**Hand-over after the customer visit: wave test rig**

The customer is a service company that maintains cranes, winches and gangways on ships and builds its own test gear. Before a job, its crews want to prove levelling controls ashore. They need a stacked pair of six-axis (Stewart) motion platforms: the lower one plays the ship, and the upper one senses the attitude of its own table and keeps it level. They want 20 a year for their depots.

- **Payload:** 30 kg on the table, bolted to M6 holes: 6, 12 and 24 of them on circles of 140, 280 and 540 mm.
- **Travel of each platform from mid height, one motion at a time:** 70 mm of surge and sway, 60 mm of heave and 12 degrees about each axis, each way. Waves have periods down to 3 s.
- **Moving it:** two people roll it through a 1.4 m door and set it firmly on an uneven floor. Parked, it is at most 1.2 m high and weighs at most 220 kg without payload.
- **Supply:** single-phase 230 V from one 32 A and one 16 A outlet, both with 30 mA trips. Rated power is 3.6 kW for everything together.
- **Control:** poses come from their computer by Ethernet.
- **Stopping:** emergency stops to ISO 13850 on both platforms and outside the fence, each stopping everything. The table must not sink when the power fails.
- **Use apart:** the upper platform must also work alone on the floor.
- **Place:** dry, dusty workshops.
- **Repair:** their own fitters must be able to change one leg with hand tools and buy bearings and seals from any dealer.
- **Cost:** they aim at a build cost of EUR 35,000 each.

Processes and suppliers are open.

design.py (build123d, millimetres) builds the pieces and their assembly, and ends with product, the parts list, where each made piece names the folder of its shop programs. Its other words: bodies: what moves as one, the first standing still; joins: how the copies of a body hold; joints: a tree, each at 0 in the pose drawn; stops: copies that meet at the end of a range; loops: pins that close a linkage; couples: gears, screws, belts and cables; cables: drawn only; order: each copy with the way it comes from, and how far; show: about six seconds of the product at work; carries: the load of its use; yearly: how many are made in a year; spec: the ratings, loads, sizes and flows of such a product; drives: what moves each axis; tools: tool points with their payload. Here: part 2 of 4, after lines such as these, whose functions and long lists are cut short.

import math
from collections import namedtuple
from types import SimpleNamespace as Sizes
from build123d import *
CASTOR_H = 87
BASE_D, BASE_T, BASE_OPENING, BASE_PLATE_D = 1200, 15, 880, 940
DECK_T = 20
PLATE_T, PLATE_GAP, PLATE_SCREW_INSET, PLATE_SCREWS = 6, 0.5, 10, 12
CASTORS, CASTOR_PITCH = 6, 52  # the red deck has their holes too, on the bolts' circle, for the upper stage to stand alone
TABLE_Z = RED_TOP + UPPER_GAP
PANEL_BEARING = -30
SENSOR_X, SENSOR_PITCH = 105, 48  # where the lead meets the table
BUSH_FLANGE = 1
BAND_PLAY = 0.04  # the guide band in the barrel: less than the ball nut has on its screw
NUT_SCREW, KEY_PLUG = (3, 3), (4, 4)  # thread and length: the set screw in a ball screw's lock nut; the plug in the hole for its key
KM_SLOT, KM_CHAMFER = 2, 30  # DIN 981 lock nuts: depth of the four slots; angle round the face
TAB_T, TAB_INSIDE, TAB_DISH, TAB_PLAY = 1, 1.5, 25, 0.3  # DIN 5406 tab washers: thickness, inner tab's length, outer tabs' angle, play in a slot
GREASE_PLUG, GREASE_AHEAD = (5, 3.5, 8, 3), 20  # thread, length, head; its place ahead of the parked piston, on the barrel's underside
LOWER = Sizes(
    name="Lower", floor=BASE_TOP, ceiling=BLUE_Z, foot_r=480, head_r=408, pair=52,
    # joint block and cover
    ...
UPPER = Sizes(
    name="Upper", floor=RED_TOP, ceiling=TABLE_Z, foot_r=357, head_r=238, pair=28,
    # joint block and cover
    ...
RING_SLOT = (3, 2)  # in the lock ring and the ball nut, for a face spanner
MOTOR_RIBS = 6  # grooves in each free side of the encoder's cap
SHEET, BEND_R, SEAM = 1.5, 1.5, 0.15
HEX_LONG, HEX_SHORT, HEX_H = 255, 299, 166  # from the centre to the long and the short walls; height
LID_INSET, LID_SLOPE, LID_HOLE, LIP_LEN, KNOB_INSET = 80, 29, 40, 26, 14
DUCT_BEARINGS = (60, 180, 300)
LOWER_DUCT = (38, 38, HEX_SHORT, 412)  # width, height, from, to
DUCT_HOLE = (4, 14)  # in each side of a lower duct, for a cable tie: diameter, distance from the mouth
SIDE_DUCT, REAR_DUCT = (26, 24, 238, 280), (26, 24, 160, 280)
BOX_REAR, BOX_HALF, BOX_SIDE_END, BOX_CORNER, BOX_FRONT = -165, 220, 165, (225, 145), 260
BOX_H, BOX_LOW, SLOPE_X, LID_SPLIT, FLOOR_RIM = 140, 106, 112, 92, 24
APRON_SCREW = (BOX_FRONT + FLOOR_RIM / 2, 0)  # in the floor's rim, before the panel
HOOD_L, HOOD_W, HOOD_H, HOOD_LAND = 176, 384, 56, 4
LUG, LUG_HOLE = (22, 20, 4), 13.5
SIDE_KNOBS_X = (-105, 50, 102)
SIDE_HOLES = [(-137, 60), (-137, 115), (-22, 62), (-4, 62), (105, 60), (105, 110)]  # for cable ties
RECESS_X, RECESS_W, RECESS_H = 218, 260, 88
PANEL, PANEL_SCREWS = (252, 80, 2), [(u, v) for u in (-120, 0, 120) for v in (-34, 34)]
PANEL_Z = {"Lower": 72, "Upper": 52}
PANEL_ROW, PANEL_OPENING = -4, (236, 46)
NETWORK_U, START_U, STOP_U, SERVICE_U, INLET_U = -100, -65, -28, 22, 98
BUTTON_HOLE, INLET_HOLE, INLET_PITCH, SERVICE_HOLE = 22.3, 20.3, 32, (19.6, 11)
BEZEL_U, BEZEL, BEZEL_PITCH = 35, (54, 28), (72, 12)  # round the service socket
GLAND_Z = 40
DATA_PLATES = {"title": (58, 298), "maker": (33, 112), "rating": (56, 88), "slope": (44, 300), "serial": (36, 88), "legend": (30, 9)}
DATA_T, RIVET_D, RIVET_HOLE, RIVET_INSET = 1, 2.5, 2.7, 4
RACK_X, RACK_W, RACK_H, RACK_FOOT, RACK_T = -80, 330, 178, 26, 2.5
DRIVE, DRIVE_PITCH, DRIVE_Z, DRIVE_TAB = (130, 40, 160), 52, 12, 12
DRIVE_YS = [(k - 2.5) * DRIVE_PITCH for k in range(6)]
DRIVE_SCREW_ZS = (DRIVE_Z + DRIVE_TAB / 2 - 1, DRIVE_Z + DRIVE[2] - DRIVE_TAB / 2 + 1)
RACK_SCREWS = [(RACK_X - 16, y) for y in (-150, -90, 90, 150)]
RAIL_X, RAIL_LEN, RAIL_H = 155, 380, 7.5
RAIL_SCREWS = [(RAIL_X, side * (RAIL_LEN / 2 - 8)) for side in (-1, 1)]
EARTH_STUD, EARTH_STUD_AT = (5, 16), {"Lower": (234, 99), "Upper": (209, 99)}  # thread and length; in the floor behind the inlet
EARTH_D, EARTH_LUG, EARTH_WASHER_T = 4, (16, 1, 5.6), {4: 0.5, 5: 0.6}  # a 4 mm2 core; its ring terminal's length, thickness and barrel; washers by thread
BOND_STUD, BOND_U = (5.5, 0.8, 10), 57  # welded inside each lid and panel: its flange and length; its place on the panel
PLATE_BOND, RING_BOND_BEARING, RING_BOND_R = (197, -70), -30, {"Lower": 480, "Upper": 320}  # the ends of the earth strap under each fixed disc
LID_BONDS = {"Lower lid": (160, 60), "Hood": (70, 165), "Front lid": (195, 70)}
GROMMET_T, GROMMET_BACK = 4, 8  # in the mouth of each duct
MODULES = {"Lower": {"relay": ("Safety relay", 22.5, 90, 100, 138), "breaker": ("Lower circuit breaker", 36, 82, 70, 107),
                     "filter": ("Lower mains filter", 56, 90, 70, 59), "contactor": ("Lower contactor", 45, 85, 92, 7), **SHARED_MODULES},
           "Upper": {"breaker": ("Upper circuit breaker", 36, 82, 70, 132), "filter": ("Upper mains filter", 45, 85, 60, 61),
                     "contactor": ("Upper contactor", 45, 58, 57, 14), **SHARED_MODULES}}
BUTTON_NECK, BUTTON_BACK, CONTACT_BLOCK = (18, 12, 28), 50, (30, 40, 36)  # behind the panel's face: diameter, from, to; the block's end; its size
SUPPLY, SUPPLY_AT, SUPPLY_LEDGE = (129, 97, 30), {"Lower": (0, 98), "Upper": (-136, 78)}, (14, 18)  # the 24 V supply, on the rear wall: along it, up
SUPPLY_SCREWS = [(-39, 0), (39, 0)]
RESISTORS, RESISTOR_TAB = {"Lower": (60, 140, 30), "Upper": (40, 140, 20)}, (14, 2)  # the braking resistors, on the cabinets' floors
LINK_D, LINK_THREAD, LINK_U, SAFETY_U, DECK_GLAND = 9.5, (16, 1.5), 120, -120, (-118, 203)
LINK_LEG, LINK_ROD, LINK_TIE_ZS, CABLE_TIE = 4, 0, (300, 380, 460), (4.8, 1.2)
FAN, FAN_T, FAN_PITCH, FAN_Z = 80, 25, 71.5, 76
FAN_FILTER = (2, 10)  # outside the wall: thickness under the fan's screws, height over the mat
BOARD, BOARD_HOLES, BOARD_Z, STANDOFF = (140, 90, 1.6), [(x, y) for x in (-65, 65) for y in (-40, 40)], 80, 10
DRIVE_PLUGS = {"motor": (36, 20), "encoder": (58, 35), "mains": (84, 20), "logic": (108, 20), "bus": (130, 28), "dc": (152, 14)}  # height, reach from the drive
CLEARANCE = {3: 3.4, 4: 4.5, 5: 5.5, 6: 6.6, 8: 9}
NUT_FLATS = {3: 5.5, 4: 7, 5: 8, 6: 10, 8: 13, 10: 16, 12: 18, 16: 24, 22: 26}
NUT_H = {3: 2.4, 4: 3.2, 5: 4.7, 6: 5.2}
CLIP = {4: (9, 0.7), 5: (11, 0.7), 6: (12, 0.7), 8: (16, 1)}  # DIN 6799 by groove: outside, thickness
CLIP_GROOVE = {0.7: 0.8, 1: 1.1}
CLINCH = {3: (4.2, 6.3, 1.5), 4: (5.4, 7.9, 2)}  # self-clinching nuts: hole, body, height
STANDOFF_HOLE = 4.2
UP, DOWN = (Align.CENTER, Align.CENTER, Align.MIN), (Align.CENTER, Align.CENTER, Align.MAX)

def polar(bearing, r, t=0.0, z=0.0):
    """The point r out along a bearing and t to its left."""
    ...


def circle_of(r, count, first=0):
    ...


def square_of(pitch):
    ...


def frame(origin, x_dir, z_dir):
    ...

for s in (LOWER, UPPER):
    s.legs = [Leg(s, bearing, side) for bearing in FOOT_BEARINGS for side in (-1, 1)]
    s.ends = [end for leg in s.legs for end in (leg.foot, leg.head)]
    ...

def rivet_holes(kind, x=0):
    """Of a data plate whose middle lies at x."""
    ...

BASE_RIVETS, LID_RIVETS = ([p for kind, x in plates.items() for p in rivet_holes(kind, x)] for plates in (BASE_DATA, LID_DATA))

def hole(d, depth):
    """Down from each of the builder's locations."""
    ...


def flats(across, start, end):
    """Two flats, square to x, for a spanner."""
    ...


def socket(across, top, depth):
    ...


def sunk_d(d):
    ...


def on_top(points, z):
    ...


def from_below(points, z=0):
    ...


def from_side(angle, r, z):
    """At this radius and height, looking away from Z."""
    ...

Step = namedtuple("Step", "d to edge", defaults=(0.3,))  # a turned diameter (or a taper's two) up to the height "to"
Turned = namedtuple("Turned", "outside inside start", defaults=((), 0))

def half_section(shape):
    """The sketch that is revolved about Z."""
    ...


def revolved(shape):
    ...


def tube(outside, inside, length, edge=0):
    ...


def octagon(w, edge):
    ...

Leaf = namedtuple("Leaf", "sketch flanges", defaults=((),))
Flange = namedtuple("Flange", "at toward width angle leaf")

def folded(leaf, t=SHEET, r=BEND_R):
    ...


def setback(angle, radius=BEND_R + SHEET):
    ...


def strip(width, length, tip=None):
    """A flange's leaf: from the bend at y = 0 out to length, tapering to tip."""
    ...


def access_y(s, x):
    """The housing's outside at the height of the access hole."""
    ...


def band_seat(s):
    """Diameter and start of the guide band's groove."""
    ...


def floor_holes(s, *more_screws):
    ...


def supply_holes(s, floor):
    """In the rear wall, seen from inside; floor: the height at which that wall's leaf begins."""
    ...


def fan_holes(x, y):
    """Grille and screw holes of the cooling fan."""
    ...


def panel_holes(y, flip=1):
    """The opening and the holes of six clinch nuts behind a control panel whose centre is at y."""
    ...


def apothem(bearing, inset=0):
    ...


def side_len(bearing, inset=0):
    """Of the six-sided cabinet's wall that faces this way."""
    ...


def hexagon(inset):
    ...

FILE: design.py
WALL_BEARINGS, FAN_BEARING, REAR_BEARING = range(0, 360, 60), 120, 180
CORNER = BEND_R + SHEET
LIP_ANGLE = 90 - LID_SLOPE


def lower_tray_sheet():
    """Floor, six walls and the lips that carry the lid; the corners between the walls are open seams."""
    flanges = []
    for a in WALL_BEARINGS:
        width, lip_width = side_len(a, SHEET) - 2 * SEAM, side_len(a, CORNER) - 2 * SHEET
        height = HEX_H - CORNER - setback(LIP_ANGLE)
        with BuildSketch() as lip:
            add(strip(lip_width, LIP_LEN, lip_width - LIP_LEN * 1.1))
            with Locations((0, KNOB_INSET - setback(LIP_ANGLE))):
                Circle(CLINCH[4][0] / 2, mode=Mode.SUBTRACT)
        with BuildSketch() as wall:
            add(strip(width, height))
            if a in DUCT_BEARINGS:
                with Locations((0, 19)):
                    RectangleRounded(LOWER_DUCT[0] - 6, 24, 4, mode=Mode.SUBTRACT)
            if a == 0:
                panel_holes(PANEL_Z["Lower"] - CORNER)
            if a == REAR_BEARING:
                supply_holes(LOWER, CORNER)
            if a == FAN_BEARING:
                fan_holes(0, FAN_Z - CORNER)
                with Locations(*[(-u, FAN_Z - CORNER) for u in (LINK_U, SAFETY_U)]):
                    Circle(LINK_THREAD[0] / 2 + 0.15, mode=Mode.SUBTRACT)
        leaf = Leaf(wall.sketch, [Flange((0, height), 90, lip_width, LIP_ANGLE, Leaf(lip.sketch))])
        flanges.append(Flange(tuple(polar(a, apothem(a, CORNER)))[:2], a, lip_width, 90, leaf))
    with BuildSketch() as floor:
        Polygon(*hexagon(CORNER), align=None)
        floor_holes(LOWER)
    return Leaf(floor.sketch, flanges)


LID_Z = HEX_H + LID_INSET * math.tan(math.radians(LID_SLOPE))


def lower_lid_sheet():
    """A flat crown with six facets; z = 0 is under the crown."""
    back = setback(LID_SLOPE, BEND_R)
    length = LID_INSET / math.cos(math.radians(LID_SLOPE)) - back
    flanges = []
    for a in WALL_BEARINGS:
        with BuildSketch() as facet:
            add(strip(side_len(a, LID_INSET) - 4 * SEAM, length, side_len(a) - 4 * SEAM))
            with Locations((0, length - KNOB_INSET)):
                Circle(3, mode=Mode.SUBTRACT)
        flanges.append(Flange(tuple(polar(a, apothem(a, LID_INSET + back)))[:2], a, side_len(a, LID_INSET) - 2 * SHEET, -LID_SLOPE, Leaf(facet.sketch)))
    with BuildSketch() as crown:
        Polygon(*hexagon(LID_INSET + back), align=None)
        Circle(LID_HOLE / 2, mode=Mode.SUBTRACT)
    return Leaf(crown.sketch, flanges)


def duct_sheet(duct):
    """A channel, open below; it runs along x from 0, and z = 0 is under its web."""
    width, height, start, end = duct
    length, web = end - start, width - 2 * CORNER
    with BuildSketch() as top:
        Rectangle(length, web, align=(Align.MIN, Align.CENTER))
    flanges = []
    for side in (-1, 1):
        with BuildSketch() as wall:
            add(strip(length, height - CORNER))
            if duct is LOWER_DUCT:
                with Locations((side * (length / 2 - DUCT_HOLE[1]), height / 2 - CORNER)):
                    Circle(DUCT_HOLE[0] / 2, mode=Mode.SUBTRACT)
        flanges.append(Flange((length / 2, side * web / 2), side * 90, length, -90, Leaf(wall.sketch)))
    return Leaf(top.sketch, flanges)


def grommet_blank(s):
    """Shuts a duct round the four leads of a pair of legs and grips them; y = 0 is on the disc.
    The knife slits through which the leads go in are left out"""
    width, height, *_ = LOWER_DUCT if s is LOWER else SIDE_DUCT
    foot = 0 if s is LOWER else SHEET
    with BuildSketch() as blank:
        with Locations((0, foot)):
            Rectangle(width - 2 * SHEET, height - SHEET, align=(Align.CENTER, Align.MIN))
        fillet(blank.vertices().group_by(Axis.Y)[-1], BEND_R)
        for d, y in zip(s.cable_d, s.duct_z):
            with Locations((-width / 5, y), (width / 5, y)):
                Circle(d / 2, mode=Mode.SUBTRACT)
    return blank.sketch


def grommet(s):
    with BuildPart() as piece:
        extrude(grommet_blank(s), GROMMET_T)
    return piece.part


FRONT_SAG = BOX_FRONT - BOX_CORNER[0]
FRONT_R = (BOX_CORNER[1] ** 2 + FRONT_SAG ** 2) / (2 * FRONT_SAG)
FRONT_CENTRE = BOX_FRONT - FRONT_R
FRONT_ANGLE = math.degrees(math.asin(BOX_CORNER[1] / FRONT_R))
WINDOW_ANGLE = math.degrees(math.asin((RECESS_W / 2 - SHEET) / (FRONT_R - SHEET)))
FACET_FROM, FACET_TO = Vector(BOX_SIDE_END, BOX_HALF), Vector(*BOX_CORNER)
FACET_WAY = (FACET_TO - FACET_FROM).normalized()
FACET_FROM, FACET_TO = FACET_FROM + FACET_WAY * 1.2, FACET_TO - FACET_WAY * 0.32  # set back for the corner welds
FACET_LEN = (FACET_TO - FACET_FROM).length
FACET_OUT = FACET_WAY.rotate(Axis.Z, 90)
FRONT_LUGS = [((FACET_FROM + FACET_TO) / 2 - FACET_OUT * SHEET, -FACET_OUT), (Vector(BOX_FRONT - SHEET - 0.2, 0), Vector(-1, 0))]
FRONT_LUGS.append(tuple(Vector(v.X, -v.Y) for v in FRONT_LUGS[0]))
SIDE_LUGS = [(Vector(x, side * (BOX_HALF - SHEET)), Vector(0, -side)) for x in SIDE_KNOBS_X for side in (-1, 1)]
FRONT_KNOBS, SIDE_KNOBS = ([tuple(root + way * LUG_HOLE)[:2] for root, way in lugs] for lugs in (FRONT_LUGS, SIDE_LUGS))
SLOPE = math.degrees(math.atan2(BOX_H - BOX_LOW, BOX_SIDE_END - SLOPE_X))


def upper_floor_sheet():
    side = [(BOX_REAR - FLOOR_RIM, BOX_HALF + 2), (BOX_SIDE_END + 4, BOX_HALF + 2), (BOX_CORNER[0] + FLOOR_RIM / 2, BOX_CORNER[1] + FLOOR_RIM / 2)]
    mirrored = [(x, -y) for x, y in side]
    with BuildSketch() as floor:
        with BuildLine():
            Polyline(*mirrored[::-1], *side)
            ThreePointArc(side[-1], (BOX_FRONT + FLOOR_RIM, 0), mirrored[-1])
        make_face()
        for a in DUCT_BEARINGS:
            Rectangle(SIDE_DUCT[3], SIDE_DUCT[0] + 6, rotation=a, align=(Align.MIN, Align.CENTER))
        floor_holes(UPPER, APRON_SCREW)
        with Locations(DECK_GLAND):
            Circle(LINK_THREAD[0] / 2 + 1, mode=Mode.SUBTRACT)
    return Leaf(floor.sketch)


def upper_wall_sheet():
    """The rear wall, with the two sides bent forward: x runs along the wall, y is up and z points into the cabinet."""
    half, high, low = BOX_HALF - CORNER, BOX_H - SHEET, BOX_LOW - SHEET
    root = BOX_REAR + CORNER
    notch_x, notch_w = BOX_HALF / math.tan(math.radians(60)) - root, (SIDE_DUCT[0] + 1) / math.sin(math.radians(60)) + 2
    flanges = []
    for side in (-1, 1):
        def at(x, up):
            return -side * (up - high / 2), x - root
        with BuildSketch() as wall:
            corners = [at(root, 0), at(BOX_SIDE_END, 0), at(BOX_SIDE_END, low), at(SLOPE_X, high), at(root, high)]
            Polygon(*corners[::side], align=None)
            with Locations(at(notch_x + root, 0)):
                Rectangle(2 * SIDE_DUCT[1] + 1, notch_w, mode=Mode.SUBTRACT)
            with Locations(*[at(*p) for p in SIDE_HOLES]):
                Circle(2, mode=Mode.SUBTRACT)
        flanges.append(Flange((side * half, high / 2), 90 - side * 90, high, 90, Leaf(wall.sketch)))
    with BuildSketch() as rear:
        Rectangle(2 * half, high, align=(Align.CENTER, Align.MIN))
        Rectangle(REAR_DUCT[0] + 1, 2 * REAR_DUCT[1] + 1, mode=Mode.SUBTRACT)
        fan_holes(0, FAN_Z - SHEET)
        supply_holes(UPPER, SHEET)
    return Leaf(rear.sketch, flanges)


def upper_facet_sheet():
    with BuildSketch() as facet:
        Rectangle(FACET_LEN, BOX_LOW - SHEET, align=(Align.CENTER, Align.MIN))
        with Locations((0, GLAND_Z - SHEET)):
            Circle(6.15, mode=Mode.SUBTRACT)
    return Leaf(facet.sketch)


def make_upper_front():
    """Rolled about Z; z = 0 is on the cabinet's floor."""
    with BuildPart() as front:
        for angle, z, height, mode in ((FRONT_ANGLE, 0, BOX_LOW - SHEET, Mode.ADD),
                                       (WINDOW_ANGLE, PANEL_Z["Upper"] - RECESS_H / 2, RECESS_H - 2 * SHEET, Mode.SUBTRACT)):
            with BuildSketch(Plane.XZ.rotated((0, 0, -angle))) as section:
                with Locations((FRONT_R - SHEET, z)):
                    Rectangle(SHEET, height, align=(Align.MIN, Align.MIN))
            revolve(axis=Axis.Z, revolution_arc=2 * angle, mode=mode)
    return front.part


def panel_recess_sheet():
    """A shallow tray behind the round front's window; z points out of the cabinet."""
    width, height = RECESS_W - 2 * CORNER, RECESS_H - 2 * CORNER

    def depth(y):
        return FRONT_CENTRE + math.sqrt((FRONT_R - SHEET) ** 2 - y ** 2) - RECESS_X - CORNER - 0.1
    with BuildSketch() as shelf:
        with BuildLine():
            Polyline((-width / 2, depth(width / 2)), (-width / 2, 0), (width / 2, 0), (width / 2, depth(width / 2)))
            ThreePointArc((width / 2, depth(width / 2)), (0, depth(0)), (-width / 2, depth(width / 2)))
        make_face()
    with BuildSketch() as back:
        Rectangle(width, height)
        panel_holes(0)
    cheek = Leaf(strip(height - 2, depth(RECESS_W / 2)))
    return Leaf(back.sketch, [Flange((0, side * height / 2), side * 90, width - 2, 90, Leaf(shelf.sketch)) for side in (-1, 1)]
                + [Flange((side * width / 2, 0), 90 - side * 90, height - 2, 90, cheek) for side in (-1, 1)])


def rear_lid_sheet():
    with BuildSketch() as lid:
        with Locations(((BOX_REAR + LID_SPLIT) / 2, 0)):
            RectangleRounded(LID_SPLIT - BOX_REAR, 2 * BOX_HALF, 2)
        RectangleRounded(HOOD_L - 2 * HOOD_LAND, HOOD_W - 2 * HOOD_LAND, 3, mode=Mode.SUBTRACT)
        with Locations(*[p for p in SIDE_KNOBS if p[0] < LID_SPLIT]):
            Circle(3, mode=Mode.SUBTRACT)
    return Leaf(lid.sketch)


def hood_sheet():
    """Covers the drives; z = 0 is under its top."""
    length, width = HOOD_L - 2 * CORNER, HOOD_W - 2 * CORNER
    with BuildSketch() as top:
        Rectangle(length, width)
    sides = [(0, length, width), (90, width, length), (180, length, width), (270, width, length)]
    return Leaf(top.sketch, [Flange(tuple(polar(a, out / 2))[:2], a, along - 2, -90, Leaf(strip(along + 2 * (BEND_R - SEAM), HOOD_H - CORNER))) for a, out, along in sides])


def front_lid_sheet():
    """The low front, a slope and a strip beside the hood; z = 0 is under the low front."""
    foot, shoulder = setback(SLOPE), setback(SLOPE, BEND_R)
    start, rise = BOX_SIDE_END + foot, math.hypot(BOX_SIDE_END - SLOPE_X, BOX_H - BOX_LOW) - foot - shoulder
    width = 2 * BOX_HALF
    with BuildSketch() as top:
        add(strip(width, SLOPE_X - shoulder - LID_SPLIT - 0.5))
        with Locations(*[(y, SLOPE_X - shoulder - x) for x, y in SIDE_KNOBS if x > LID_SPLIT]):
            Circle(3, mode=Mode.SUBTRACT)
    with BuildSketch() as ramp:
        add(strip(width, rise))
        with Locations(*[(v, u) for u, v in rivet_holes("slope", (rise + shoulder - foot) / 2)]):
            Circle(RIVET_HOLE / 2, mode=Mode.SUBTRACT)
    slope = Leaf(ramp.sketch, [Flange((0, rise), 90, width, -SLOPE, Leaf(top.sketch))])
    with BuildSketch() as front:
        with BuildLine():
            Polyline(BOX_CORNER, (start, BOX_HALF), (start, -BOX_HALF), (BOX_CORNER[0], -BOX_CORNER[1]))
            ThreePointArc((BOX_CORNER[0], -BOX_CORNER[1]), (BOX_FRONT, 0), BOX_CORNER)
        make_face()
        with Locations(*FRONT_KNOBS):
            Circle(3, mode=Mode.SUBTRACT)
        with Locations(*LID_RIVETS):
            Circle(RIVET_HOLE / 2, mode=Mode.SUBTRACT)
    return Leaf(front.sketch, [Flange((start, 0), 180, width, SLOPE, slope)])


def lug_sheet():
    """Welded to a wall at x = 0, from below; a knob screws into it."""
    with BuildSketch() as lug:
        Rectangle(*LUG[:2], align=(Align.MIN, Align.CENTER))
        fillet(lug.vertices().group_by(Axis.X)[-1], 5)
        with Locations((LUG_HOLE, 0)):
            Circle(2, mode=Mode.SUBTRACT)
    return Leaf(lug.sketch)


INLET_SCREWS = [(INLET_U + u, PANEL_ROW + v) for u, v in circle_of(INLET_PITCH / 2, 4)]
SOCKET_SCREWS = INLET_SCREWS + [(BEZEL_U + u * BEZEL_PITCH[0], PANEL_ROW + v * BEZEL_PITCH[1]) for u, v in square_of(1)]


def panel_sheet():
    with BuildSketch() as panel:
        RectangleRounded(*PANEL[:2], 3)
        with Locations(*[(u, PANEL_ROW) for u in (NETWORK_U, START_U, STOP_U)]):
            Circle(BUTTON_HOLE / 2, mode=Mode.SUBTRACT)  # IEC 60947-5-1, 22 mm
        with Locations((INLET_U, PANEL_ROW)):
            Circle(INLET_HOLE / 2, mode=Mode.SUBTRACT)
        with Locations((SERVICE_U, PANEL_ROW)):
            RectangleRounded(*SERVICE_HOLE, 1, mode=Mode.SUBTRACT)  # D-sub, shell size E
        with Locations(*PANEL_SCREWS):
            Circle(2, mode=Mode.SUBTRACT)
        with Locations(*SOCKET_SCREWS):
            Circle(CLEARANCE[3] / 2, mode=Mode.SUBTRACT)
    return Leaf(panel.sketch)


DRIVE_SCREWS = [(y, z) for y in DRIVE_YS for z in DRIVE_SCREW_ZS]


def rack_sheet():
    """Carries the six drives on its face at z = 0 and the controller on its back; y = 0 is on the cabinet's floor."""
    corner = 2 * RACK_T
    with BuildSketch() as foot:
        add(strip(RACK_W, RACK_FOOT - RACK_T))
        with Locations(*[(y, RACK_X - RACK_T - x) for x, y in RACK_SCREWS]):
            Circle(CLEARANCE[4] / 2 + 0.25, mode=Mode.SUBTRACT)
    with BuildSketch() as upright:
        with Locations((0, corner)):
            Rectangle(RACK_W, RACK_H - corner, align=(Align.CENTER, Align.MIN))
        fillet(upright.vertices().group_by(Axis.Y)[-1], 5)
        with Locations(*DRIVE_SCREWS):
            Circle(CLINCH[4][0] / 2, mode=Mode.SUBTRACT)
        with Locations(*[(x, BOARD_Z + y) for x, y in BOARD_HOLES]):
            Circle(STANDOFF_HOLE / 2, mode=Mode.SUBTRACT)
    return Leaf(upright.sketch, [Flange((0, corner), 270, RACK_W, 90, Leaf(foot.sketch))])


def data_plate_sheet(kind):
    with BuildSketch() as plate:
        RectangleRounded(*DATA_PLATES[kind], 2)
        if kind != "legend":
            with Locations(*rivet_holes(kind)):
                Circle(RIVET_HOLE / 2, mode=Mode.SUBTRACT)
    return Leaf(plate.sketch)


def make_lower_tray(): return folded(lower_tray_sheet())
def make_lower_lid(): return folded(lower_lid_sheet())
def make_lower_duct(): return folded(duct_sheet(LOWER_DUCT))
def make_side_duct(): return folded(duct_sheet(SIDE_DUCT))
def make_rear_duct(): return folded(duct_sheet(REAR_DUCT))
def make_lower_grommet(): return grommet(LOWER)
def make_upper_grommet(): return grommet(UPPER)
def make_upper_floor(): return folded(upper_floor_sheet())
def make_upper_wall(): return folded(upper_wall_sheet())
def make_upper_facet(): return folded(upper_facet_sheet())
def make_panel_recess(): return folded(panel_recess_sheet())
def make_rear_lid(): return folded(rear_lid_sheet())
def make_hood(): return folded(hood_sheet())
def make_front_lid(): return folded(front_lid_sheet())
def make_lid_lug(): return folded(lug_sheet(), LUG[2])
def make_control_panel(): return folded(panel_sheet(), PANEL[2])
def make_drive_rack(): return folded(rack_sheet(), RACK_T, RACK_T)
def make_title_plate(): return folded(data_plate_sheet("title"), DATA_T)
def make_maker_plate(): return folded(data_plate_sheet("maker"), DATA_T)
def make_rating_plate(): return folded(data_plate_sheet("rating"), DATA_T)
def make_slope_plate(): return folded(data_plate_sheet("slope"), DATA_T)
def make_serial_plate(): return folded(data_plate_sheet("serial"), DATA_T)
def make_legend_plate(): return folded(data_plate_sheet("legend"), DATA_T)


def make_controller_board():
    with BuildPart() as board:
        with BuildSketch():
            Rectangle(*BOARD[:2])
            with Locations(*BOARD_HOLES):
                Circle(1.6, mode=Mode.SUBTRACT)
        extrude(amount=BOARD[2])
    return board.part


# ================================================================ bought parts
def cap_screw(d, length):
    head, key = {3: (5.5, 2.5), 4: (7, 3), 5: (8.5, 4), 6: (10, 5)}[d]
    with BuildPart() as screw:
        Cylinder(head / 2, d, align=UP)
        Cylinder(d / 2, length, align=DOWN)
        socket(key, d, 0.55 * d)
    return screw.part


def button_screw(d, length):
    head, key = {3: (5.7, 2), 4: (7.6, 2.5), 10: (17.5, 6)}[d]
    with BuildPart() as screw:
        Cone(head / 2, 0.45 * d, 0.55 * d, align=UP)
        Cylinder(d / 2, length, align=DOWN)
        socket(key, 0.55 * d, 0.33 * d)
    return screw.part


def sunk_screw(d, length):
    with BuildPart() as screw:
        Cone(d / 2, sunk_d(d) / 2, (sunk_d(d) - d) / 2, align=DOWN)
        Cylinder(d / 2, length, align=DOWN)
        socket({3: 2, 4: 2.5}[d], 0, 0.44 * d)
    return screw.part


def set_screw(d, length):
    with BuildPart() as screw:
        Cylinder(d / 2, length, align=DOWN)
        socket(d / 2, 0, 0.39 * d)
    return screw.part


def nut(d, height, dome=False):
    with BuildPart() as piece:
        with BuildSketch():
            RegularPolygon(NUT_FLATS[d] / 2, 6, major_radius=False)
        extrude(amount=height)
        if dome:
            Cylinder(0.475 * NUT_FLATS[d], 1.2 * d, align=UP)
            with Locations((0, 0, 1.2 * d)):
                Sphere(0.47 * NUT_FLATS[d])
        Cylinder(d / 2, 1.2 * d if dome else height, align=UP, mode=Mode.SUBTRACT)
    return piece.part


def screw_nut(s):
    """The lock nut of a ball screw's fixed end; z = 0 is on the bearing. Its set screw presses a brass tip into the thread."""
    (across, height), (face_d, face_len) = s.screw_nut, s.nut_face
    with BuildPart() as piece:
        Cylinder(face_d / 2, face_len, align=UP)
        with BuildSketch(Plane.XY.offset(face_len)):
            RegularPolygon(across / 2, 6, major_radius=False, rotation=30)
        extrude(amount=height - face_len)
        Cylinder(s.nut / 2, height, align=UP, mode=Mode.SUBTRACT)
        with Locations(from_side(0, across / 2, s.nut_screw_z)):
            hole(NUT_SCREW[0], across / 2)
    return piece.part


def swivel_nut(s):
    """DIN 981; z = 0 is on its tab washer."""
    outside, face, height, slot = s.km
    cone = (outside - face) / 2 * math.tan(math.radians(KM_CHAMFER))
    with BuildPart() as piece:
        revolve(half_section(Turned([Step((face, outside), cone, 0), Step(outside, height, 0)], [Step(s.swivel_nut[0], height, 0)])), Axis.Z)
        with PolarLocations(outside / 2, 4):
            Box(2 * KM_SLOT, slot, height, align=UP, mode=Mode.SUBTRACT)
    return piece.part


def tab_washer(s):
    """DIN 5406, as fitted: at +x its inner tab lies in the shaft's keyway, and one outer tab is bent up into a slot of the nut."""
    bore, (nut_d, face, _, slot), (outside, tabs) = s.swivel_nut[0], s.km, s.tab_washer
    width, length, slot_r = slot - TAB_PLAY, (outside - face) / 2, nut_d / 2 - KM_SLOT
    underside = [(bore / 2 - TAB_INSIDE, 0), (face / 2, 0), (outside / 2, length * math.tan(math.radians(TAB_DISH)))]
    with BuildPart() as washer:
        with BuildSketch(Plane.XZ):
            Polygon(*underside, *[(r, z + TAB_T) for r, z in underside[::-1]], align=None)
        revolve(axis=Axis.Z)
        with BuildSketch():
            Circle(face / 2)
            with Locations(*PolarLocations(outside / 2, tabs).local_locations[1:]):
                Rectangle(outside - bore, width)
            Circle(bore / 2, mode=Mode.SUBTRACT)
            with Locations((bore / 2, 0)):
                Rectangle(2 * TAB_INSIDE, width)
        extrude(amount=length, mode=Mode.INTERSECT)
        with Locations((slot_r + TAB_T, 0, 0)):
            Box(2 * TAB_T, width, TAB_T, align=(Align.MAX, Align.CENTER, Align.MIN))
            Box(TAB_T, width, length, align=(Align.MAX, Align.CENTER, Align.MIN))
    return washer.part


def support_ring(s):
    return tube(s.support_ring[0], s.swivel_nut[0] + 0.1, s.support_ring[1])


def e_clip(groove):
    outside, t = CLIP[groove]
    with BuildPart() as clip:
        with BuildSketch():
            Circle(outside / 2)
            Circle(groove / 2, mode=Mode.SUBTRACT)
            Rectangle(outside, 0.85 * groove, align=(Align.MIN, Align.CENTER), mode=Mode.SUBTRACT)
        extrude(amount=t)
    return clip.part


def race_d(bearing):
    return bearing[0] + 0.32 * (bearing[1] - bearing[0])


def inner_ring(bearing, width=0, edge=0):
    width = width or bearing[2]
    return revolved(Turned([Step(race_d(bearing), width, 0)], [Step(bearing[0], width, edge)]))


def outer_ring(bearing, width=0):
    """With its balls or rollers, which lie a little below the faces."""
    outside, width = bearing[1], width or bearing[2]
    rim = outside - 0.3 * (outside - bearing[0])
    return revolved(Turned([Step(outside, width, 0)], [Step(rim, 0.3, 0), Step(race_d(bearing) + 0.2, width - 0.3, 0), Step(rim, width, 0)]))


def dowel(s):
    d, length, _ = s.dowel
    return revolved(Turned([Step(d, length, 0.1 * d)]))


def make_grease_plug():
    d, length, head, height = GREASE_PLUG
    with BuildPart() as plug:
        Cylinder(head / 2, height, align=UP)
        Cylinder(d / 2, length, align=DOWN)
        socket(d / 2, height, 2)
    return plug.part


def eye_bush(s):
    """ISO 3547 flanged bush; z = 0 is under the flange."""
    return revolved(Turned([Step(s.bush_d, 0, 0), Step(s.bush_flange_d, BUSH_FLANGE, 0)], [Step(s.pin_d + 0.02, BUSH_FLANGE, 0)], start=BUSH_FLANGE - s.bush_len))


def motor_case(s):
    """Stator, brake and encoder in their case, which hangs below its flange at z = 0; the two sockets look toward -y."""
    half, cap = s.motor_w / 2, 0.2 * s.motor_len
    with BuildPart() as motor:
        with BuildSketch():
            Polygon(*octagon(s.motor_w, 0.04 * s.motor_w), align=None)
        extrude(amount=-s.motor_len)
        with Locations(*on_top(square_of(s.motor_w), -s.motor_flange)):
            Box(2 * s.motor_relief, 2 * s.motor_relief, s.motor_len, align=DOWN, mode=Mode.SUBTRACT)
        for z in (cap, 2.2 * cap):
            with BuildSketch(Plane.XY.offset(z - s.motor_len)):
                Rectangle(2 * s.motor_w, 2 * s.motor_w)
                Rectangle(s.motor_w - 1.6, s.motor_w - 1.6, mode=Mode.SUBTRACT)
            extrude(amount=1, mode=Mode.SUBTRACT)
        pitch = (s.motor_w - 2 * s.motor_relief - 4) / MOTOR_RIBS
        with Locations(*[Rot(0, 0, a) * Pos((k - (MOTOR_RIBS - 1) / 2) * pitch, half, -s.motor_len) for a in (-90, 0, 90) for k in range(MOTOR_RIBS)]):
            Box(pitch / 2, 3, cap - 3, align=UP, mode=Mode.SUBTRACT)
        Cylinder((s.motor_pilot - 0.02) / 2, 2.5, align=UP)
        with Locations(*[(0, -half - s.plug[1] / 2, z - s.housing_z) for z in s.plug_z]):
            Box(*s.plug)
        with Locations(*on_top(s.motor_holes, 0)):
            hole(CLEARANCE[s.motor_screw], s.motor_flange)
        with Locations((0, 0, 3)):
            hole(s.motor_shaft[0] + 0.1, s.motor_len - 5)
        with Locations((0, 0, -2 * s.motor_flange + 0.2)):
            hole(s.rotor[0] + 1, s.rotor[1] + 0.4)
    return motor.part


def motor_rotor(s):
    top = -2 * s.motor_flange
    return revolved(Turned([Step(s.motor_shaft[0], top - s.rotor[1], 0), Step(s.rotor[0], top, 0), Step(*s.motor_shaft)], start=12 - s.motor_len))

def coupling(s):
    d, length = s.coupling
    split = s.housing_z + s.motor_shaft[1] - s.coupling_z + 0.5
    return revolved(Turned([Step(d, 0.4 * length, 0.5), Step(d - 4, 0.6 * length), Step(d, length, 0.5)], [Step(s.motor_shaft[0], split), Step(s.journal_d, length)]))


def screw_stations(s):
    """Of the ball screw's machined end: its start, the start and the end of the lock nut's thread."""
    return s.housing_z + s.motor_shaft[1] + 1, s.coupling_z + s.coupling[1] + 0.5, s.bearing_z + 0.5


def ball_screw(s):
    start, thread, seat = screw_stations(s)
    groove = s.tip_z + s.tip[1]
    groove_end = groove + CLIP_GROOVE[CLIP[s.tip_clip][1]]
    shoulder = s.ring_z + (s.collar[1] if s.collar else 0)
    with BuildPart() as screw:
        revolve(half_section(Turned([Step(s.journal_d, thread), Step(s.nut, shoulder), Step(s.screw_d, s.tip_z), Step(s.tip[0], groove),
                                     Step(s.tip_clip, groove_end), Step(s.tip[0], groove_end + 2)], start=start)), Axis.Z)
        flats(s.screw_flats[0], s.tip_z - s.screw_flats[1], s.tip_z)  # beyond the balls' travel; they hold it while its nut is tightened
    return screw.part


def ball_nut(s):
    (d, length), (nose, _, nose_len) = s.ball_nut, s.nose
    with BuildPart() as piece:
        revolve(half_section(Turned([Step(d, length), Step(nose, length + nose_len)], [Step(s.screw_d + 0.06, length + nose_len, 0)])), Axis.Z)
        Box(2 * d, *RING_SLOT, align=UP, mode=Mode.SUBTRACT)
    return piece.part


def guide_band(s):
    """The air before the piston passes between its ends on its way to the breather."""
    with BuildPart() as band:
        with BuildSketch():
            Circle((s.bore - BAND_PLAY) / 2)
            Circle(band_seat(s)[0] / 2, mode=Mode.SUBTRACT)
            with Locations((0, s.bore / 2)):
                Rectangle(s.band_gap, s.bore, mode=Mode.SUBTRACT)
        extrude(amount=s.band[1])
    return band.part


def wiper(s):
    return tube(s.gland_d, s.rod_d - 0.1, s.wiper_t)


WHEEL_X, WHEEL_D, PAD_X = -38, 50, 12


def make_castor_frame():
    with BuildPart() as castor:
        with BuildSketch(Plane.XZ) as side:
            Polygon((-30, 76), (-36, 46), (WHEEL_X - 12, 30), (WHEEL_X - 6, 13), (WHEEL_X + 12, 13), (-16, 21), (38, 21), (38, 76), align=None)
            fillet(side.vertices(), 6)
            with Locations((PAD_X, 53)):
                RectangleRounded(40, 26, 4, mode=Mode.SUBTRACT)
        extrude(amount=20, both=True)
        with Locations((0, 0, CASTOR_H)):
            Box(CASTOR_PITCH + 14, CASTOR_PITCH + 14, 5, align=DOWN)
            Cylinder(19, 12, align=DOWN)
        with Locations(*on_top(square_of(CASTOR_PITCH), CASTOR_H)):
            hole(CLEARANCE[6], 5)
        with Locations(Pos(WHEEL_X, 0, WHEEL_D / 2) * Rot(90, 0, 0)):
            Cylinder(WHEEL_D / 2 + 2, 24, mode=Mode.SUBTRACT)
            Cylinder(4, 42)
        with Locations((PAD_X, 0, 70)):
            hole(12, 70)
    return castor.part


def make_castor_wheel():
    return revolved(Turned([Step(WHEEL_D, 11, 3)], [Step(8.1, 11, 0)], start=-11))


def make_castor_foot():
    """Rubber pad, spindle and thumb wheel; it is wound down onto the floor."""
    return revolved(Turned([Step(38, 14, 2), Step(12, 47), Step(36, 58, 1), Step(12, 70)]))


def make_knob():
    with BuildPart() as knob:
        Cylinder(2, 10, align=DOWN)
        Cylinder(5, 8, align=UP)
        with BuildSketch(Plane.XY.offset(8)):
            Circle(10)
            with PolarLocations(12, 6):
                Circle(3.5, mode=Mode.SUBTRACT)
        extrude(amount=7)
    return knob.part


def clinch_nut(d):
    shank, body, height = CLINCH[d]
    return revolved(Turned([Step(shank, 0, 0), Step(body, height, 0)], [Step(d, height, 0)], start=-0.9))


def earth_lug(d):
    """A DIN 46234 ring terminal for one core; its barrel points to +y."""
    length, t, barrel = EARTH_LUG
    with BuildPart() as lug:
        with BuildSketch():
            Circle(d)
            Rectangle(barrel - t, length, align=(Align.CENTER, Align.MIN))
            Circle(d / 2 + 0.15, mode=Mode.SUBTRACT)
        extrude(amount=t)
        with Locations(Pos(0, length, barrel / 2) * Rot(90, 0, 0)):
            Cylinder(barrel / 2, length / 2, align=UP)
    return lug.part


def earth_washer(d):
    return tube(2 * d, d + 0.3, EARTH_WASHER_T[d])


def make_earth_stud():
    d, length = EARTH_STUD
    with BuildPart() as stud:
        Cylinder(d / 2, length, align=UP)
    return stud.part


def make_bond_stud():
    flange, t, length = BOND_STUD
    return revolved(Turned([Step(flange, t, 0), Step(4, length, 0.4)]))


def make_gland():
    return revolved(Turned([Step(12, 0), Step(16.8, 22, 1)], [Step(5, 22, 0)], start=-8))


LINK_GLAND_H = 25


def make_link_gland():
    return revolved(Turned([Step(LINK_THREAD[0], 0), Step(21.3, LINK_GLAND_H, 2)], [Step(LINK_D, LINK_GLAND_H, 0)], start=-8))


def make_safety_socket():
    """IEC 61076-2-101, M12."""
    return revolved(Turned([Step(LINK_THREAD[0], 0), Step(20, 4, 0.5), Step(15, 14, 0.5)], [Step(1, 4, 0), Step(12, 14, 0)], start=-12))


TIE_REACH = (LOWER.tie + LINK_D) / 2  # from a tie rod to the link lead beside it


def make_cable_tie():
    """Round a tie rod on z and the link lead, which lies toward +x."""
    width, t = CABLE_TIE
    with BuildPart() as tie:
        with BuildSketch():
            for grow, mode in ((t, Mode.ADD), (0, Mode.SUBTRACT)):
                rod, lead = LOWER.tie / 2 + grow, LINK_D / 2 + grow
                lean = math.degrees(math.acos((rod - lead) / TIE_REACH))
                corners = [tuple(polar(side * lean, r) + (x, 0))[:2] for side, x, r in ((-1, 0, rod), (-1, TIE_REACH, lead), (1, TIE_REACH, lead), (1, 0, rod))]
                with BuildLine():
                    Line(*corners[:2])
                    ThreePointArc(corners[1], (TIE_REACH + lead, 0), corners[2])
                    Line(*corners[2:])
                    ThreePointArc(corners[3], (-rod, 0), corners[0])
                make_face(mode=mode)
        extrude(amount=width / 2, both=True)
    return tie.part


def rivet(grip):
    return revolved(Turned([Step((2, 4.4), -grip, 0), Step(RIVET_D, 0, 0), Step((4.4, 2), 1.5, 0)], start=-grip - 1.5))


def make_lid_plug():
    """z = 0 is under the lid."""
    return revolved(Turned([Step((LID_HOLE - 1, LID_HOLE + 1.5), 0, 0), Step(LID_HOLE, SHEET, 0), Step(LID_HOLE + 6, SHEET + 2, 0.8)], start=-2))


def braking_resistor(s):
    (width, length, height), (tab, tab_t) = RESISTORS[s.name], RESISTOR_TAB
    with BuildPart() as resistor:
        Box(width, length, tab_t, align=UP)
        Box(width, length - 2 * tab, height, align=UP)
        with Locations((0, 0, height)), GridLocations(8, 0, width // 10, 1):
            Box(4, length, 3, align=DOWN, mode=Mode.SUBTRACT)
        with Locations((0, 0, tab_t)), GridLocations(0, length - tab, 1, 2):
            hole(5, tab_t)
    return resistor.part


SUPPLY_THREAD_DEPTH = 6


def make_logic_supply():
    """It lies on z = 0, with its plug-in terminals on a ledge at its -x end."""
    length, width, height = SUPPLY
    with BuildPart() as supply:
        Box(*SUPPLY, align=UP)
        with Locations((-length / 2, 0, SUPPLY_LEDGE[1])):
            Box(2 * SUPPLY_LEDGE[0], width, height, align=UP, mode=Mode.SUBTRACT)
        with Locations(*from_below(SUPPLY_SCREWS)):
            hole(3, SUPPLY_THREAD_DEPTH)
    return supply.part


def make_servo_drive():
    """Its back lies on x = 0, its foot on z = 0; its leads' plugs stand on its front."""
    depth, width, height = DRIVE
    with BuildPart() as drive:
        Box(4, width, height, align=(Align.MIN, Align.CENTER, Align.MIN))
        with Locations((0, 0, DRIVE_TAB)):
            Box(depth, width, height - 2 * DRIVE_TAB, align=(Align.MIN, Align.CENTER, Align.MIN))
        for z, reach in DRIVE_PLUGS.values():
            with Locations((depth + reach / 2, 0, z - DRIVE_Z)):
                Box(reach, 22, 14)
        with Locations(*[(depth / 2 - 10, y, height / 2) for y in (-18, -13)]):
            Box(depth - 40, 2.5, height, mode=Mode.SUBTRACT)
        with Locations(*[Pos(4, 0, z - DRIVE_Z) * Rot(0, 90, 0) for z in DRIVE_SCREW_ZS]):
            hole(5, 4)
    return drive.part


def make_din_rail():
    """EN 60715, 35 x 7.5, along Y."""
    side = [(13.5, 0), (13.5, RAIL_H - 1), (17.5, RAIL_H - 1), (17.5, RAIL_H), (12.5, RAIL_H), (12.5, 1)]
    with BuildPart() as rail:
        with BuildSketch(Plane.XZ):
            Polygon(*side, *[(-x, z) for x, z in side[::-1]], align=None)
        extrude(amount=RAIL_LEN / 2, both=True)
        with Locations(*[(0, y, 1) for _, y in RAIL_SCREWS]):
            hole(5, 1)
    return rail.part


def rail_module(s, kind):
    """It clips over the rail's lips; its terminals are on the two shoulders."""
    _, width, length, height, _ = MODULES[s.name][kind]
    with BuildPart() as module:
        with Locations((0, 0, RAIL_H - 3)):
            Box(length, width, 0.65 * height + 3, align=UP)
            Box(0.55 * length, width, height + 3, align=UP)
        with Locations((0, 0, RAIL_H)):
            Box(35, width, 1, align=DOWN, mode=Mode.SUBTRACT)
            Box(34, width, 3, align=DOWN, mode=Mode.SUBTRACT)
        with Locations(*[(x, 0, RAIL_H - 3) for x in (-19.5, 19.5)]):
            Box(1.5, width, 16, align=UP, mode=Mode.SUBTRACT)
        with Locations(*[(x, 0, RAIL_H) for x in (-16.75, 16.75)]):
            Box(1.5, width, 13, align=UP, mode=Mode.SUBTRACT)
    return module.part


def make_fan_filter():
    """Frame, mat and snap-off cover, through which the fan blows in; z = 0 is on the wall."""
    flange, height = FAN_FILTER
    with BuildPart() as guard:
        with BuildSketch():
            RectangleRounded(FAN, FAN, 4)
            with Locations(*square_of(FAN_PITCH)):
                Circle(CLEARANCE[4] / 2, mode=Mode.SUBTRACT)
        extrude(amount=flange)
        Cylinder(FAN / 2 - 1, height, align=UP)
        with Locations((0, 0, height)), GridLocations(0, 8, 1, 7):
            Box(50, 4, 3, align=DOWN, mode=Mode.SUBTRACT)
    return guard.part


def make_fan():
    with BuildPart() as fan:
        with BuildSketch():
            RectangleRounded(FAN, FAN, 4)
            Circle(FAN / 2 - 2, mode=Mode.SUBTRACT)
            Circle(16)
            with PolarLocations(FAN / 4 + 2, 7):
                Rectangle(FAN / 2 - 6, 3)
            with Locations(*square_of(FAN_PITCH)):
                Circle(CLEARANCE[4] / 2, mode=Mode.SUBTRACT)
        extrude(amount=FAN_T)
    return fan.part


NETWORK_DEPTH, NECK_GROOVE = 28, (0.5, 4)


def button(*head):
    """IEC 60947-5-1, 22 mm; z = 0 is on the panel's face. Behind its thread a groove takes the contact block."""
    (d, start, end), (depth, width) = BUTTON_NECK, NECK_GROOVE
    return revolved(Turned([Step(d, -start - width), Step(d - 2 * depth, -start), Step(22, 0), *head], start=-end))


def make_start_button():
    return button(Step(25, 2, 0.8), Step(20, 7, 1))


def make_stop_button():
    return button(Step(25, 3, 0.5), Step(16, 10), Step(30, 22, 3))


def make_contact_block():
    """Three elements side by side, wired from above, on a carrier whose two tongues clip over a button's neck."""
    (d, start, end), (depth, width), (_, height, length) = BUTTON_NECK, NECK_GROOVE, CONTACT_BLOCK
    face = length - BUTTON_BACK
    with BuildPart() as block:
        with Locations((0, 0, face)):
            Box(*CONTACT_BLOCK, align=DOWN)
            Box(d - 2 * depth, height, end + face, align=DOWN, mode=Mode.SUBTRACT)
            with GridLocations(d + 4.5, 0, 2, 1):
                Box(1.5, height, end + face, align=DOWN, mode=Mode.SUBTRACT)
        with Locations((0, 0, -start - width)):
            Box(d, height, end - start - width, align=DOWN, mode=Mode.SUBTRACT)
    return block.part


def make_network_socket():
    with BuildPart() as jack:
        revolve(half_section(Turned([Step(22, 0), Step(25, 8, 1)], start=-NETWORK_DEPTH)), Axis.Z)
        with BuildSketch():
            Ellipse(12, 17)
        extrude(amount=2)
        with Locations((0, 0, 8)):
            Box(12, 11, 16, align=DOWN, mode=Mode.SUBTRACT)
    return jack.part


def make_service_socket():
    with BuildPart() as jack:
        middle = Plane.XY.shift_origin((BEZEL_U - SERVICE_U, 0, 0))
        with BuildSketch(middle):
            RectangleRounded(BEZEL_PITCH[0] + 8, BEZEL_PITCH[1] + 8, 2)
            with GridLocations(*BEZEL_PITCH, 2, 2):
                Circle(CLEARANCE[3] / 2, mode=Mode.SUBTRACT)
        extrude(amount=2)
        with BuildSketch(middle):
            RectangleRounded(*BEZEL, 2)
        extrude(amount=3)
        with BuildSketch():
            RectangleRounded(SERVICE_HOLE[0] - 0.3, SERVICE_HOLE[1] - 0.3, 2)
        extrude(amount=-20)
        with Locations((0, 0, 3)):
            Box(17, 5.5, 11, align=DOWN, mode=Mode.SUBTRACT)
    return jack.part


def make_power_inlet():
    with BuildPart() as inlet:
        with BuildSketch():
            RectangleRounded(31, 31, 3, rotation=45)
            with PolarLocations(INLET_PITCH / 2, 4):
                Circle(CLEARANCE[3] / 2, mode=Mode.SUBTRACT)
        extrude(amount=2)
        Cylinder(10, 20, align=DOWN)
        Cylinder(11, 14, align=UP)
        with Locations((0, 0, 14)):
            hole(18, 10)
        with Locations((0, 0, 4)), PolarLocations(4.5, 3):
            Cylinder(1.25, 8, align=UP)
    return inlet.part


SENSOR = (38, 38, 18)


def make_attitude_sensor():
    with BuildPart() as sensor:
        with BuildSketch():
            RectangleRounded(SENSOR_PITCH + 10, SENSOR[1], 3)
            with GridLocations(SENSOR_PITCH, 0, 2, 1):
                Circle(CLEARANCE[4] / 2, mode=Mode.SUBTRACT)
        extrude(amount=3)
        with BuildSketch():
            RectangleRounded(*SENSOR[:2], 3)
        extrude(amount=SENSOR[2])
    return sensor.part


# ================================================================ where the copies lie
FLIP = Rot(180, 0, 0)


def up(z):
    return Pos(0, 0, z)


def leg_places(s):
    """For each kind of piece in a stage's legs: the place and the body of each copy, leg by leg, foot before head."""
    found = {}

    def put(kind, body, base, *places):
        found.setdefault(f"{s.name} {kind}", []).extend((base * place, body) for place in places)
    inner, outer = s.ring_widths
    screw_bearings = (up(s.bearing_z), up(s.bearing_z + s.screw_bearing[2]))
    for k, leg in enumerate(s.legs, 1):
        tag = f"{s.name.lower()} {k}"
        cylinder, rod, screw = f"{tag} cylinder", f"{tag} rod", f"{tag} screw"
        for end, swivel, disc, fork in ((leg.foot, f"{tag} foot swivel", STANDS_ON[s.name], cylinder), (leg.head, f"{tag} head swivel", CARRIES[s.name], rod)):
            put("joint block", disc, end.block, up(s.reach))
            put("block screw", disc, end.block, *[Pos(x, s.flange_t - s.axis_h, s.reach + z) * Rot(-90, 0, 0) for x, z in s.block_screws])
            put("block dowel", disc, end.block, *[Pos(x, -s.axis_h - s.dowel[2], s.reach + z) * Rot(-90, 0, 0) for x, z in s.block_dowels])
            put("block cover", disc, end.block, up(s.cover_z))
            put("cover screw", disc, end.block, *on_top(square_of(s.cover_pitch), s.cover_z + s.cover_t))
            put("bearing spacer", disc, end.block, up(s.seat_z + outer))
            put("swivel bearing outer ring", disc, end.block, up(s.seat_z), up(s.seat_z + s.seat_len - outer))
            put("swivel bearing inner ring", swivel, end.swivel, up(s.neck_z), up(s.swivel_nut_z - inner))
            put("inner spacer", swivel, end.swivel, up(s.neck_z + inner))
            put("swivel shaft", swivel, end.swivel, up(0))
            if s.support_ring:
                put("support ring", swivel, end.swivel, up(s.swivel_nut_z))
            put("tab washer", swivel, end.swivel, up(s.tab_z))
            put("swivel nut", swivel, end.swivel, up(s.tab_z + TAB_T))
            put("eye bush", swivel, end.swivel, *[Rot(0, a, 0) * up(s.eye_w / 2) for a in (90, -90)])
            put("cross pin", fork, end.pin, up(s.fork_w / 2) * FLIP)
            put("pin clip", fork, end.pin, up(-s.fork_w / 2 - 0.25) * Rot(0, 0, -90) * FLIP)
        put("foot fork", cylinder, frame(leg.foot.centre, leg.foot.pin_way, leg.way), up(0))
        put("post", cylinder, leg.cylinder, *on_top(s.posts, s.post_z))
        put("post nut", cylinder, leg.cylinder, *from_below(s.posts, s.plate_z))
        put("motor", cylinder, leg.cylinder, up(s.housing_z))
        put("motor screw", cylinder, leg.cylinder, *from_below(s.motor_holes, s.housing_z - s.motor_flange))
        put("drive housing", cylinder, leg.cylinder, up(s.housing_z))
        put("access plug", cylinder, leg.cylinder, Pos(s.access_x, access_y(s, s.access_x + s.access / 2), s.access_z) * Rot(-90, 0, 0))
        put("key plug", cylinder, leg.cylinder, from_side(s.key_angle, s.key_r, s.key_z))
        put("screw bearing outer ring", cylinder, leg.cylinder, *screw_bearings)
        put("lock ring", cylinder, leg.cylinder, up(s.ring_z))
        put("buffer", cylinder, leg.cylinder, up(s.buffer_z), up(s.gland_z - s.buffer[2]))
        underside = frame(leg.foot.centre, -leg.foot.pin_way, leg.way)
        put("barrel", cylinder, underside, up(s.barrel_z))
        put("grease plug", cylinder, underside, Pos(s.barrel_skin, 0, s.grease_z) * Rot(0, 90, 0))
        put("front cap", cylinder, leg.cylinder, up(s.cap_z))
        put("rod bush", cylinder, leg.cylinder, up(s.gland_z))
        put("wiper", cylinder, leg.cylinder, up(s.wiper_z))
        put("tie rod", cylinder, leg.cylinder, *on_top(s.ties, s.tie_z))
        put("tie nut", cylinder, leg.cylinder, *on_top(s.ties, s.cap_top))
        put("motor rotor", screw, leg.cylinder, up(s.housing_z))
        put("coupling", screw, leg.cylinder, up(s.coupling_z))
        put("ball screw", screw, leg.cylinder, up(0))
        if s.collar:
            put("screw collar", screw, leg.cylinder, up(s.ring_z))
        put("screw nut", screw, leg.cylinder, up(s.bearing_z) * Rot(0, 0, s.key_angle) * FLIP)
        put("nut set screw", screw, leg.cylinder, from_side(s.key_angle, s.nut / 2 + NUT_SCREW[1], s.key_z))
        put("screw bearing inner ring", screw, leg.cylinder, *screw_bearings)
        put("tip guide", screw, leg.cylinder, up(s.tip_z))
        put("tip clip", screw, leg.cylinder, up(s.tip_z + s.tip[1] + 0.05))
        put("ball nut", rod, leg.rod, up(s.nut_z))
        put("piston", rod, leg.rod, up(s.piston_z))
        put("piston screw", rod, leg.rod, Pos(0, s.ball_nut[0] / 2 + s.piston_screw[1], s.piston_z + s.piston_screw[2]) * Rot(-90, 0, 0))
        put("guide band", rod, leg.rod, up(s.piston_z + band_seat(s)[1] + 0.1))
        put("rod", rod, leg.rod, up(s.rod_z))
        put("rod plug", rod, leg.rod, up(s.rod_end_z))
        put("clevis nut", rod, leg.rod, up(s.clevis_z) * FLIP)
        put("clevis", rod, frame(leg.head.centre, leg.head.pin_way, leg.way), up(0))
    return found


def facing(x, z):
    """On a wall that looks toward +x: u to the right as seen from outside, v up."""
    return frame((x, 0, z), (0, 1, 0), (1, 0, 0))


def on_slope(bearing, lift):
    """At the knob on one facet of the lower lid."""
    return Rot(0, 0, bearing) * Pos(apothem(bearing), 0, HEX_H) * Rot(0, LID_SLOPE, 0) * Pos(-KNOB_INSET, 0, lift)


PANEL_PLACE = {"Lower": facing(HEX_LONG, PANEL_Z["Lower"]), "Upper": facing(RECESS_X + SHEET, PANEL_Z["Upper"])}
FAN_PLACE = {"Lower": Rot(0, 0, FAN_BEARING) * facing(HEX_LONG, FAN_Z), "Upper": Rot(0, 0, 180) * facing(-BOX_REAR, FAN_Z)}
RACK_PLACE = frame((RACK_X + RACK_T, 0, SHEET), (0, -1, 0), (-1, 0, 0))
BOARD_PLACE = RACK_PLACE * Pos(0, BOARD_Z, STANDOFF)
FACET_PLACES = [frame(Vector(middle.X, side * middle.Y, SHEET), Vector(-side * FACET_OUT.Y, FACET_OUT.X), Vector(FACET_OUT.X, side * FACET_OUT.Y))
                for middle in [(FACET_FROM + FACET_TO) / 2] for side in (-1, 1)]
SENSOR_PLACE = Rot(0, 0, PANEL_BEARING) * Pos(SENSOR_X, 0, TABLE_Z) * FLIP
SUPPLY_PLACE = {name: Rot(0, 0, REAR_BEARING) * facing(wall, z) * Pos(u, 0, -SHEET) * Rot(0, 180, 0)
                for (name, (u, z)), wall in zip(SUPPLY_AT.items(), (HEX_SHORT, -BOX_REAR))}
EARTH_POINTS = {  # the copy that a lug on a welded stud earths: its stage, and the lug's seat in that cabinet
    **{f"Control panel-{k}": (s, PANEL_PLACE[s.name] * Pos(BOND_U, PANEL_ROW) * FLIP * up(BOND_STUD[1])) for k, s in enumerate((LOWER, UPPER), 1)},
    **{f"{name}-1": (s, Pos(*LID_BONDS[name], z) * FLIP * up(BOND_STUD[1]))
       for name, s, z in (("Lower lid", LOWER, LID_Z), ("Hood", UPPER, BOX_H + HOOD_H), ("Front lid", UPPER, BOX_LOW))}}


def lug_stack(d):
    """The heights of a lock washer, a lug and its nut over their seat."""
    return 0, EARTH_WASHER_T[d], EARTH_WASHER_T[d] + EARTH_LUG[1]


def main_seats(s):
    """The two lugs on a cabinet's earth stud, each under a nut of its own: the inlet's, then that of the lead to the terminal block."""
    d, floor = EARTH_STUD[0], Pos(*EARTH_STUD_AT[s.name], SHEET)
    return [floor * Rot(0, 0, 90), floor * up(lug_stack(d)[-1] + NUT_H[d]) * Rot(0, 0, 180)]


def strap_seats(s):
    """The three lugs that earth a stage's fixed discs: on a screw through floor and inner plate, under its nut, and under the ring."""
    radial = Rot(0, 0, RING_BOND_BEARING)
    return [Pos(*PLATE_BOND, SHEET) * Rot(0, 0, 180), Pos(*PLATE_BOND, -PLATE_T) * radial * Rot(0, 0, 90) * FLIP,
            radial * Pos(RING_BOND_R[s.name], 0, -BASE_T if s is LOWER else -2 * DECK_T) * Rot(0, 0, -90) * FLIP]


LINK_PLACE, SAFETY_PLACE = (FAN_PLACE["Lower"] * Pos(u, 0, 0) for u in (LINK_U, SAFETY_U))
DECK_GLAND_PLACE = Pos(*DECK_GLAND, -PLATE_T) * FLIP
LINK_RUN = LOWER.legs[LINK_LEG].cylinder * Pos(*LOWER.ties[LINK_ROD]) * Rot(0, 0, math.degrees(math.atan2(*LOWER.ties[LINK_ROD][::-1])))
SLOPE_PLACE = Pos((SLOPE_X + BOX_SIDE_END) / 2, 0, (BOX_H + BOX_LOW) / 2) * Rot(0, SLOPE, 0) * up(SHEET)
STANDS_ON, CARRIES = {"Lower": "base", "Upper": "deck"}, {"Lower": "deck", "Upper": "table"}
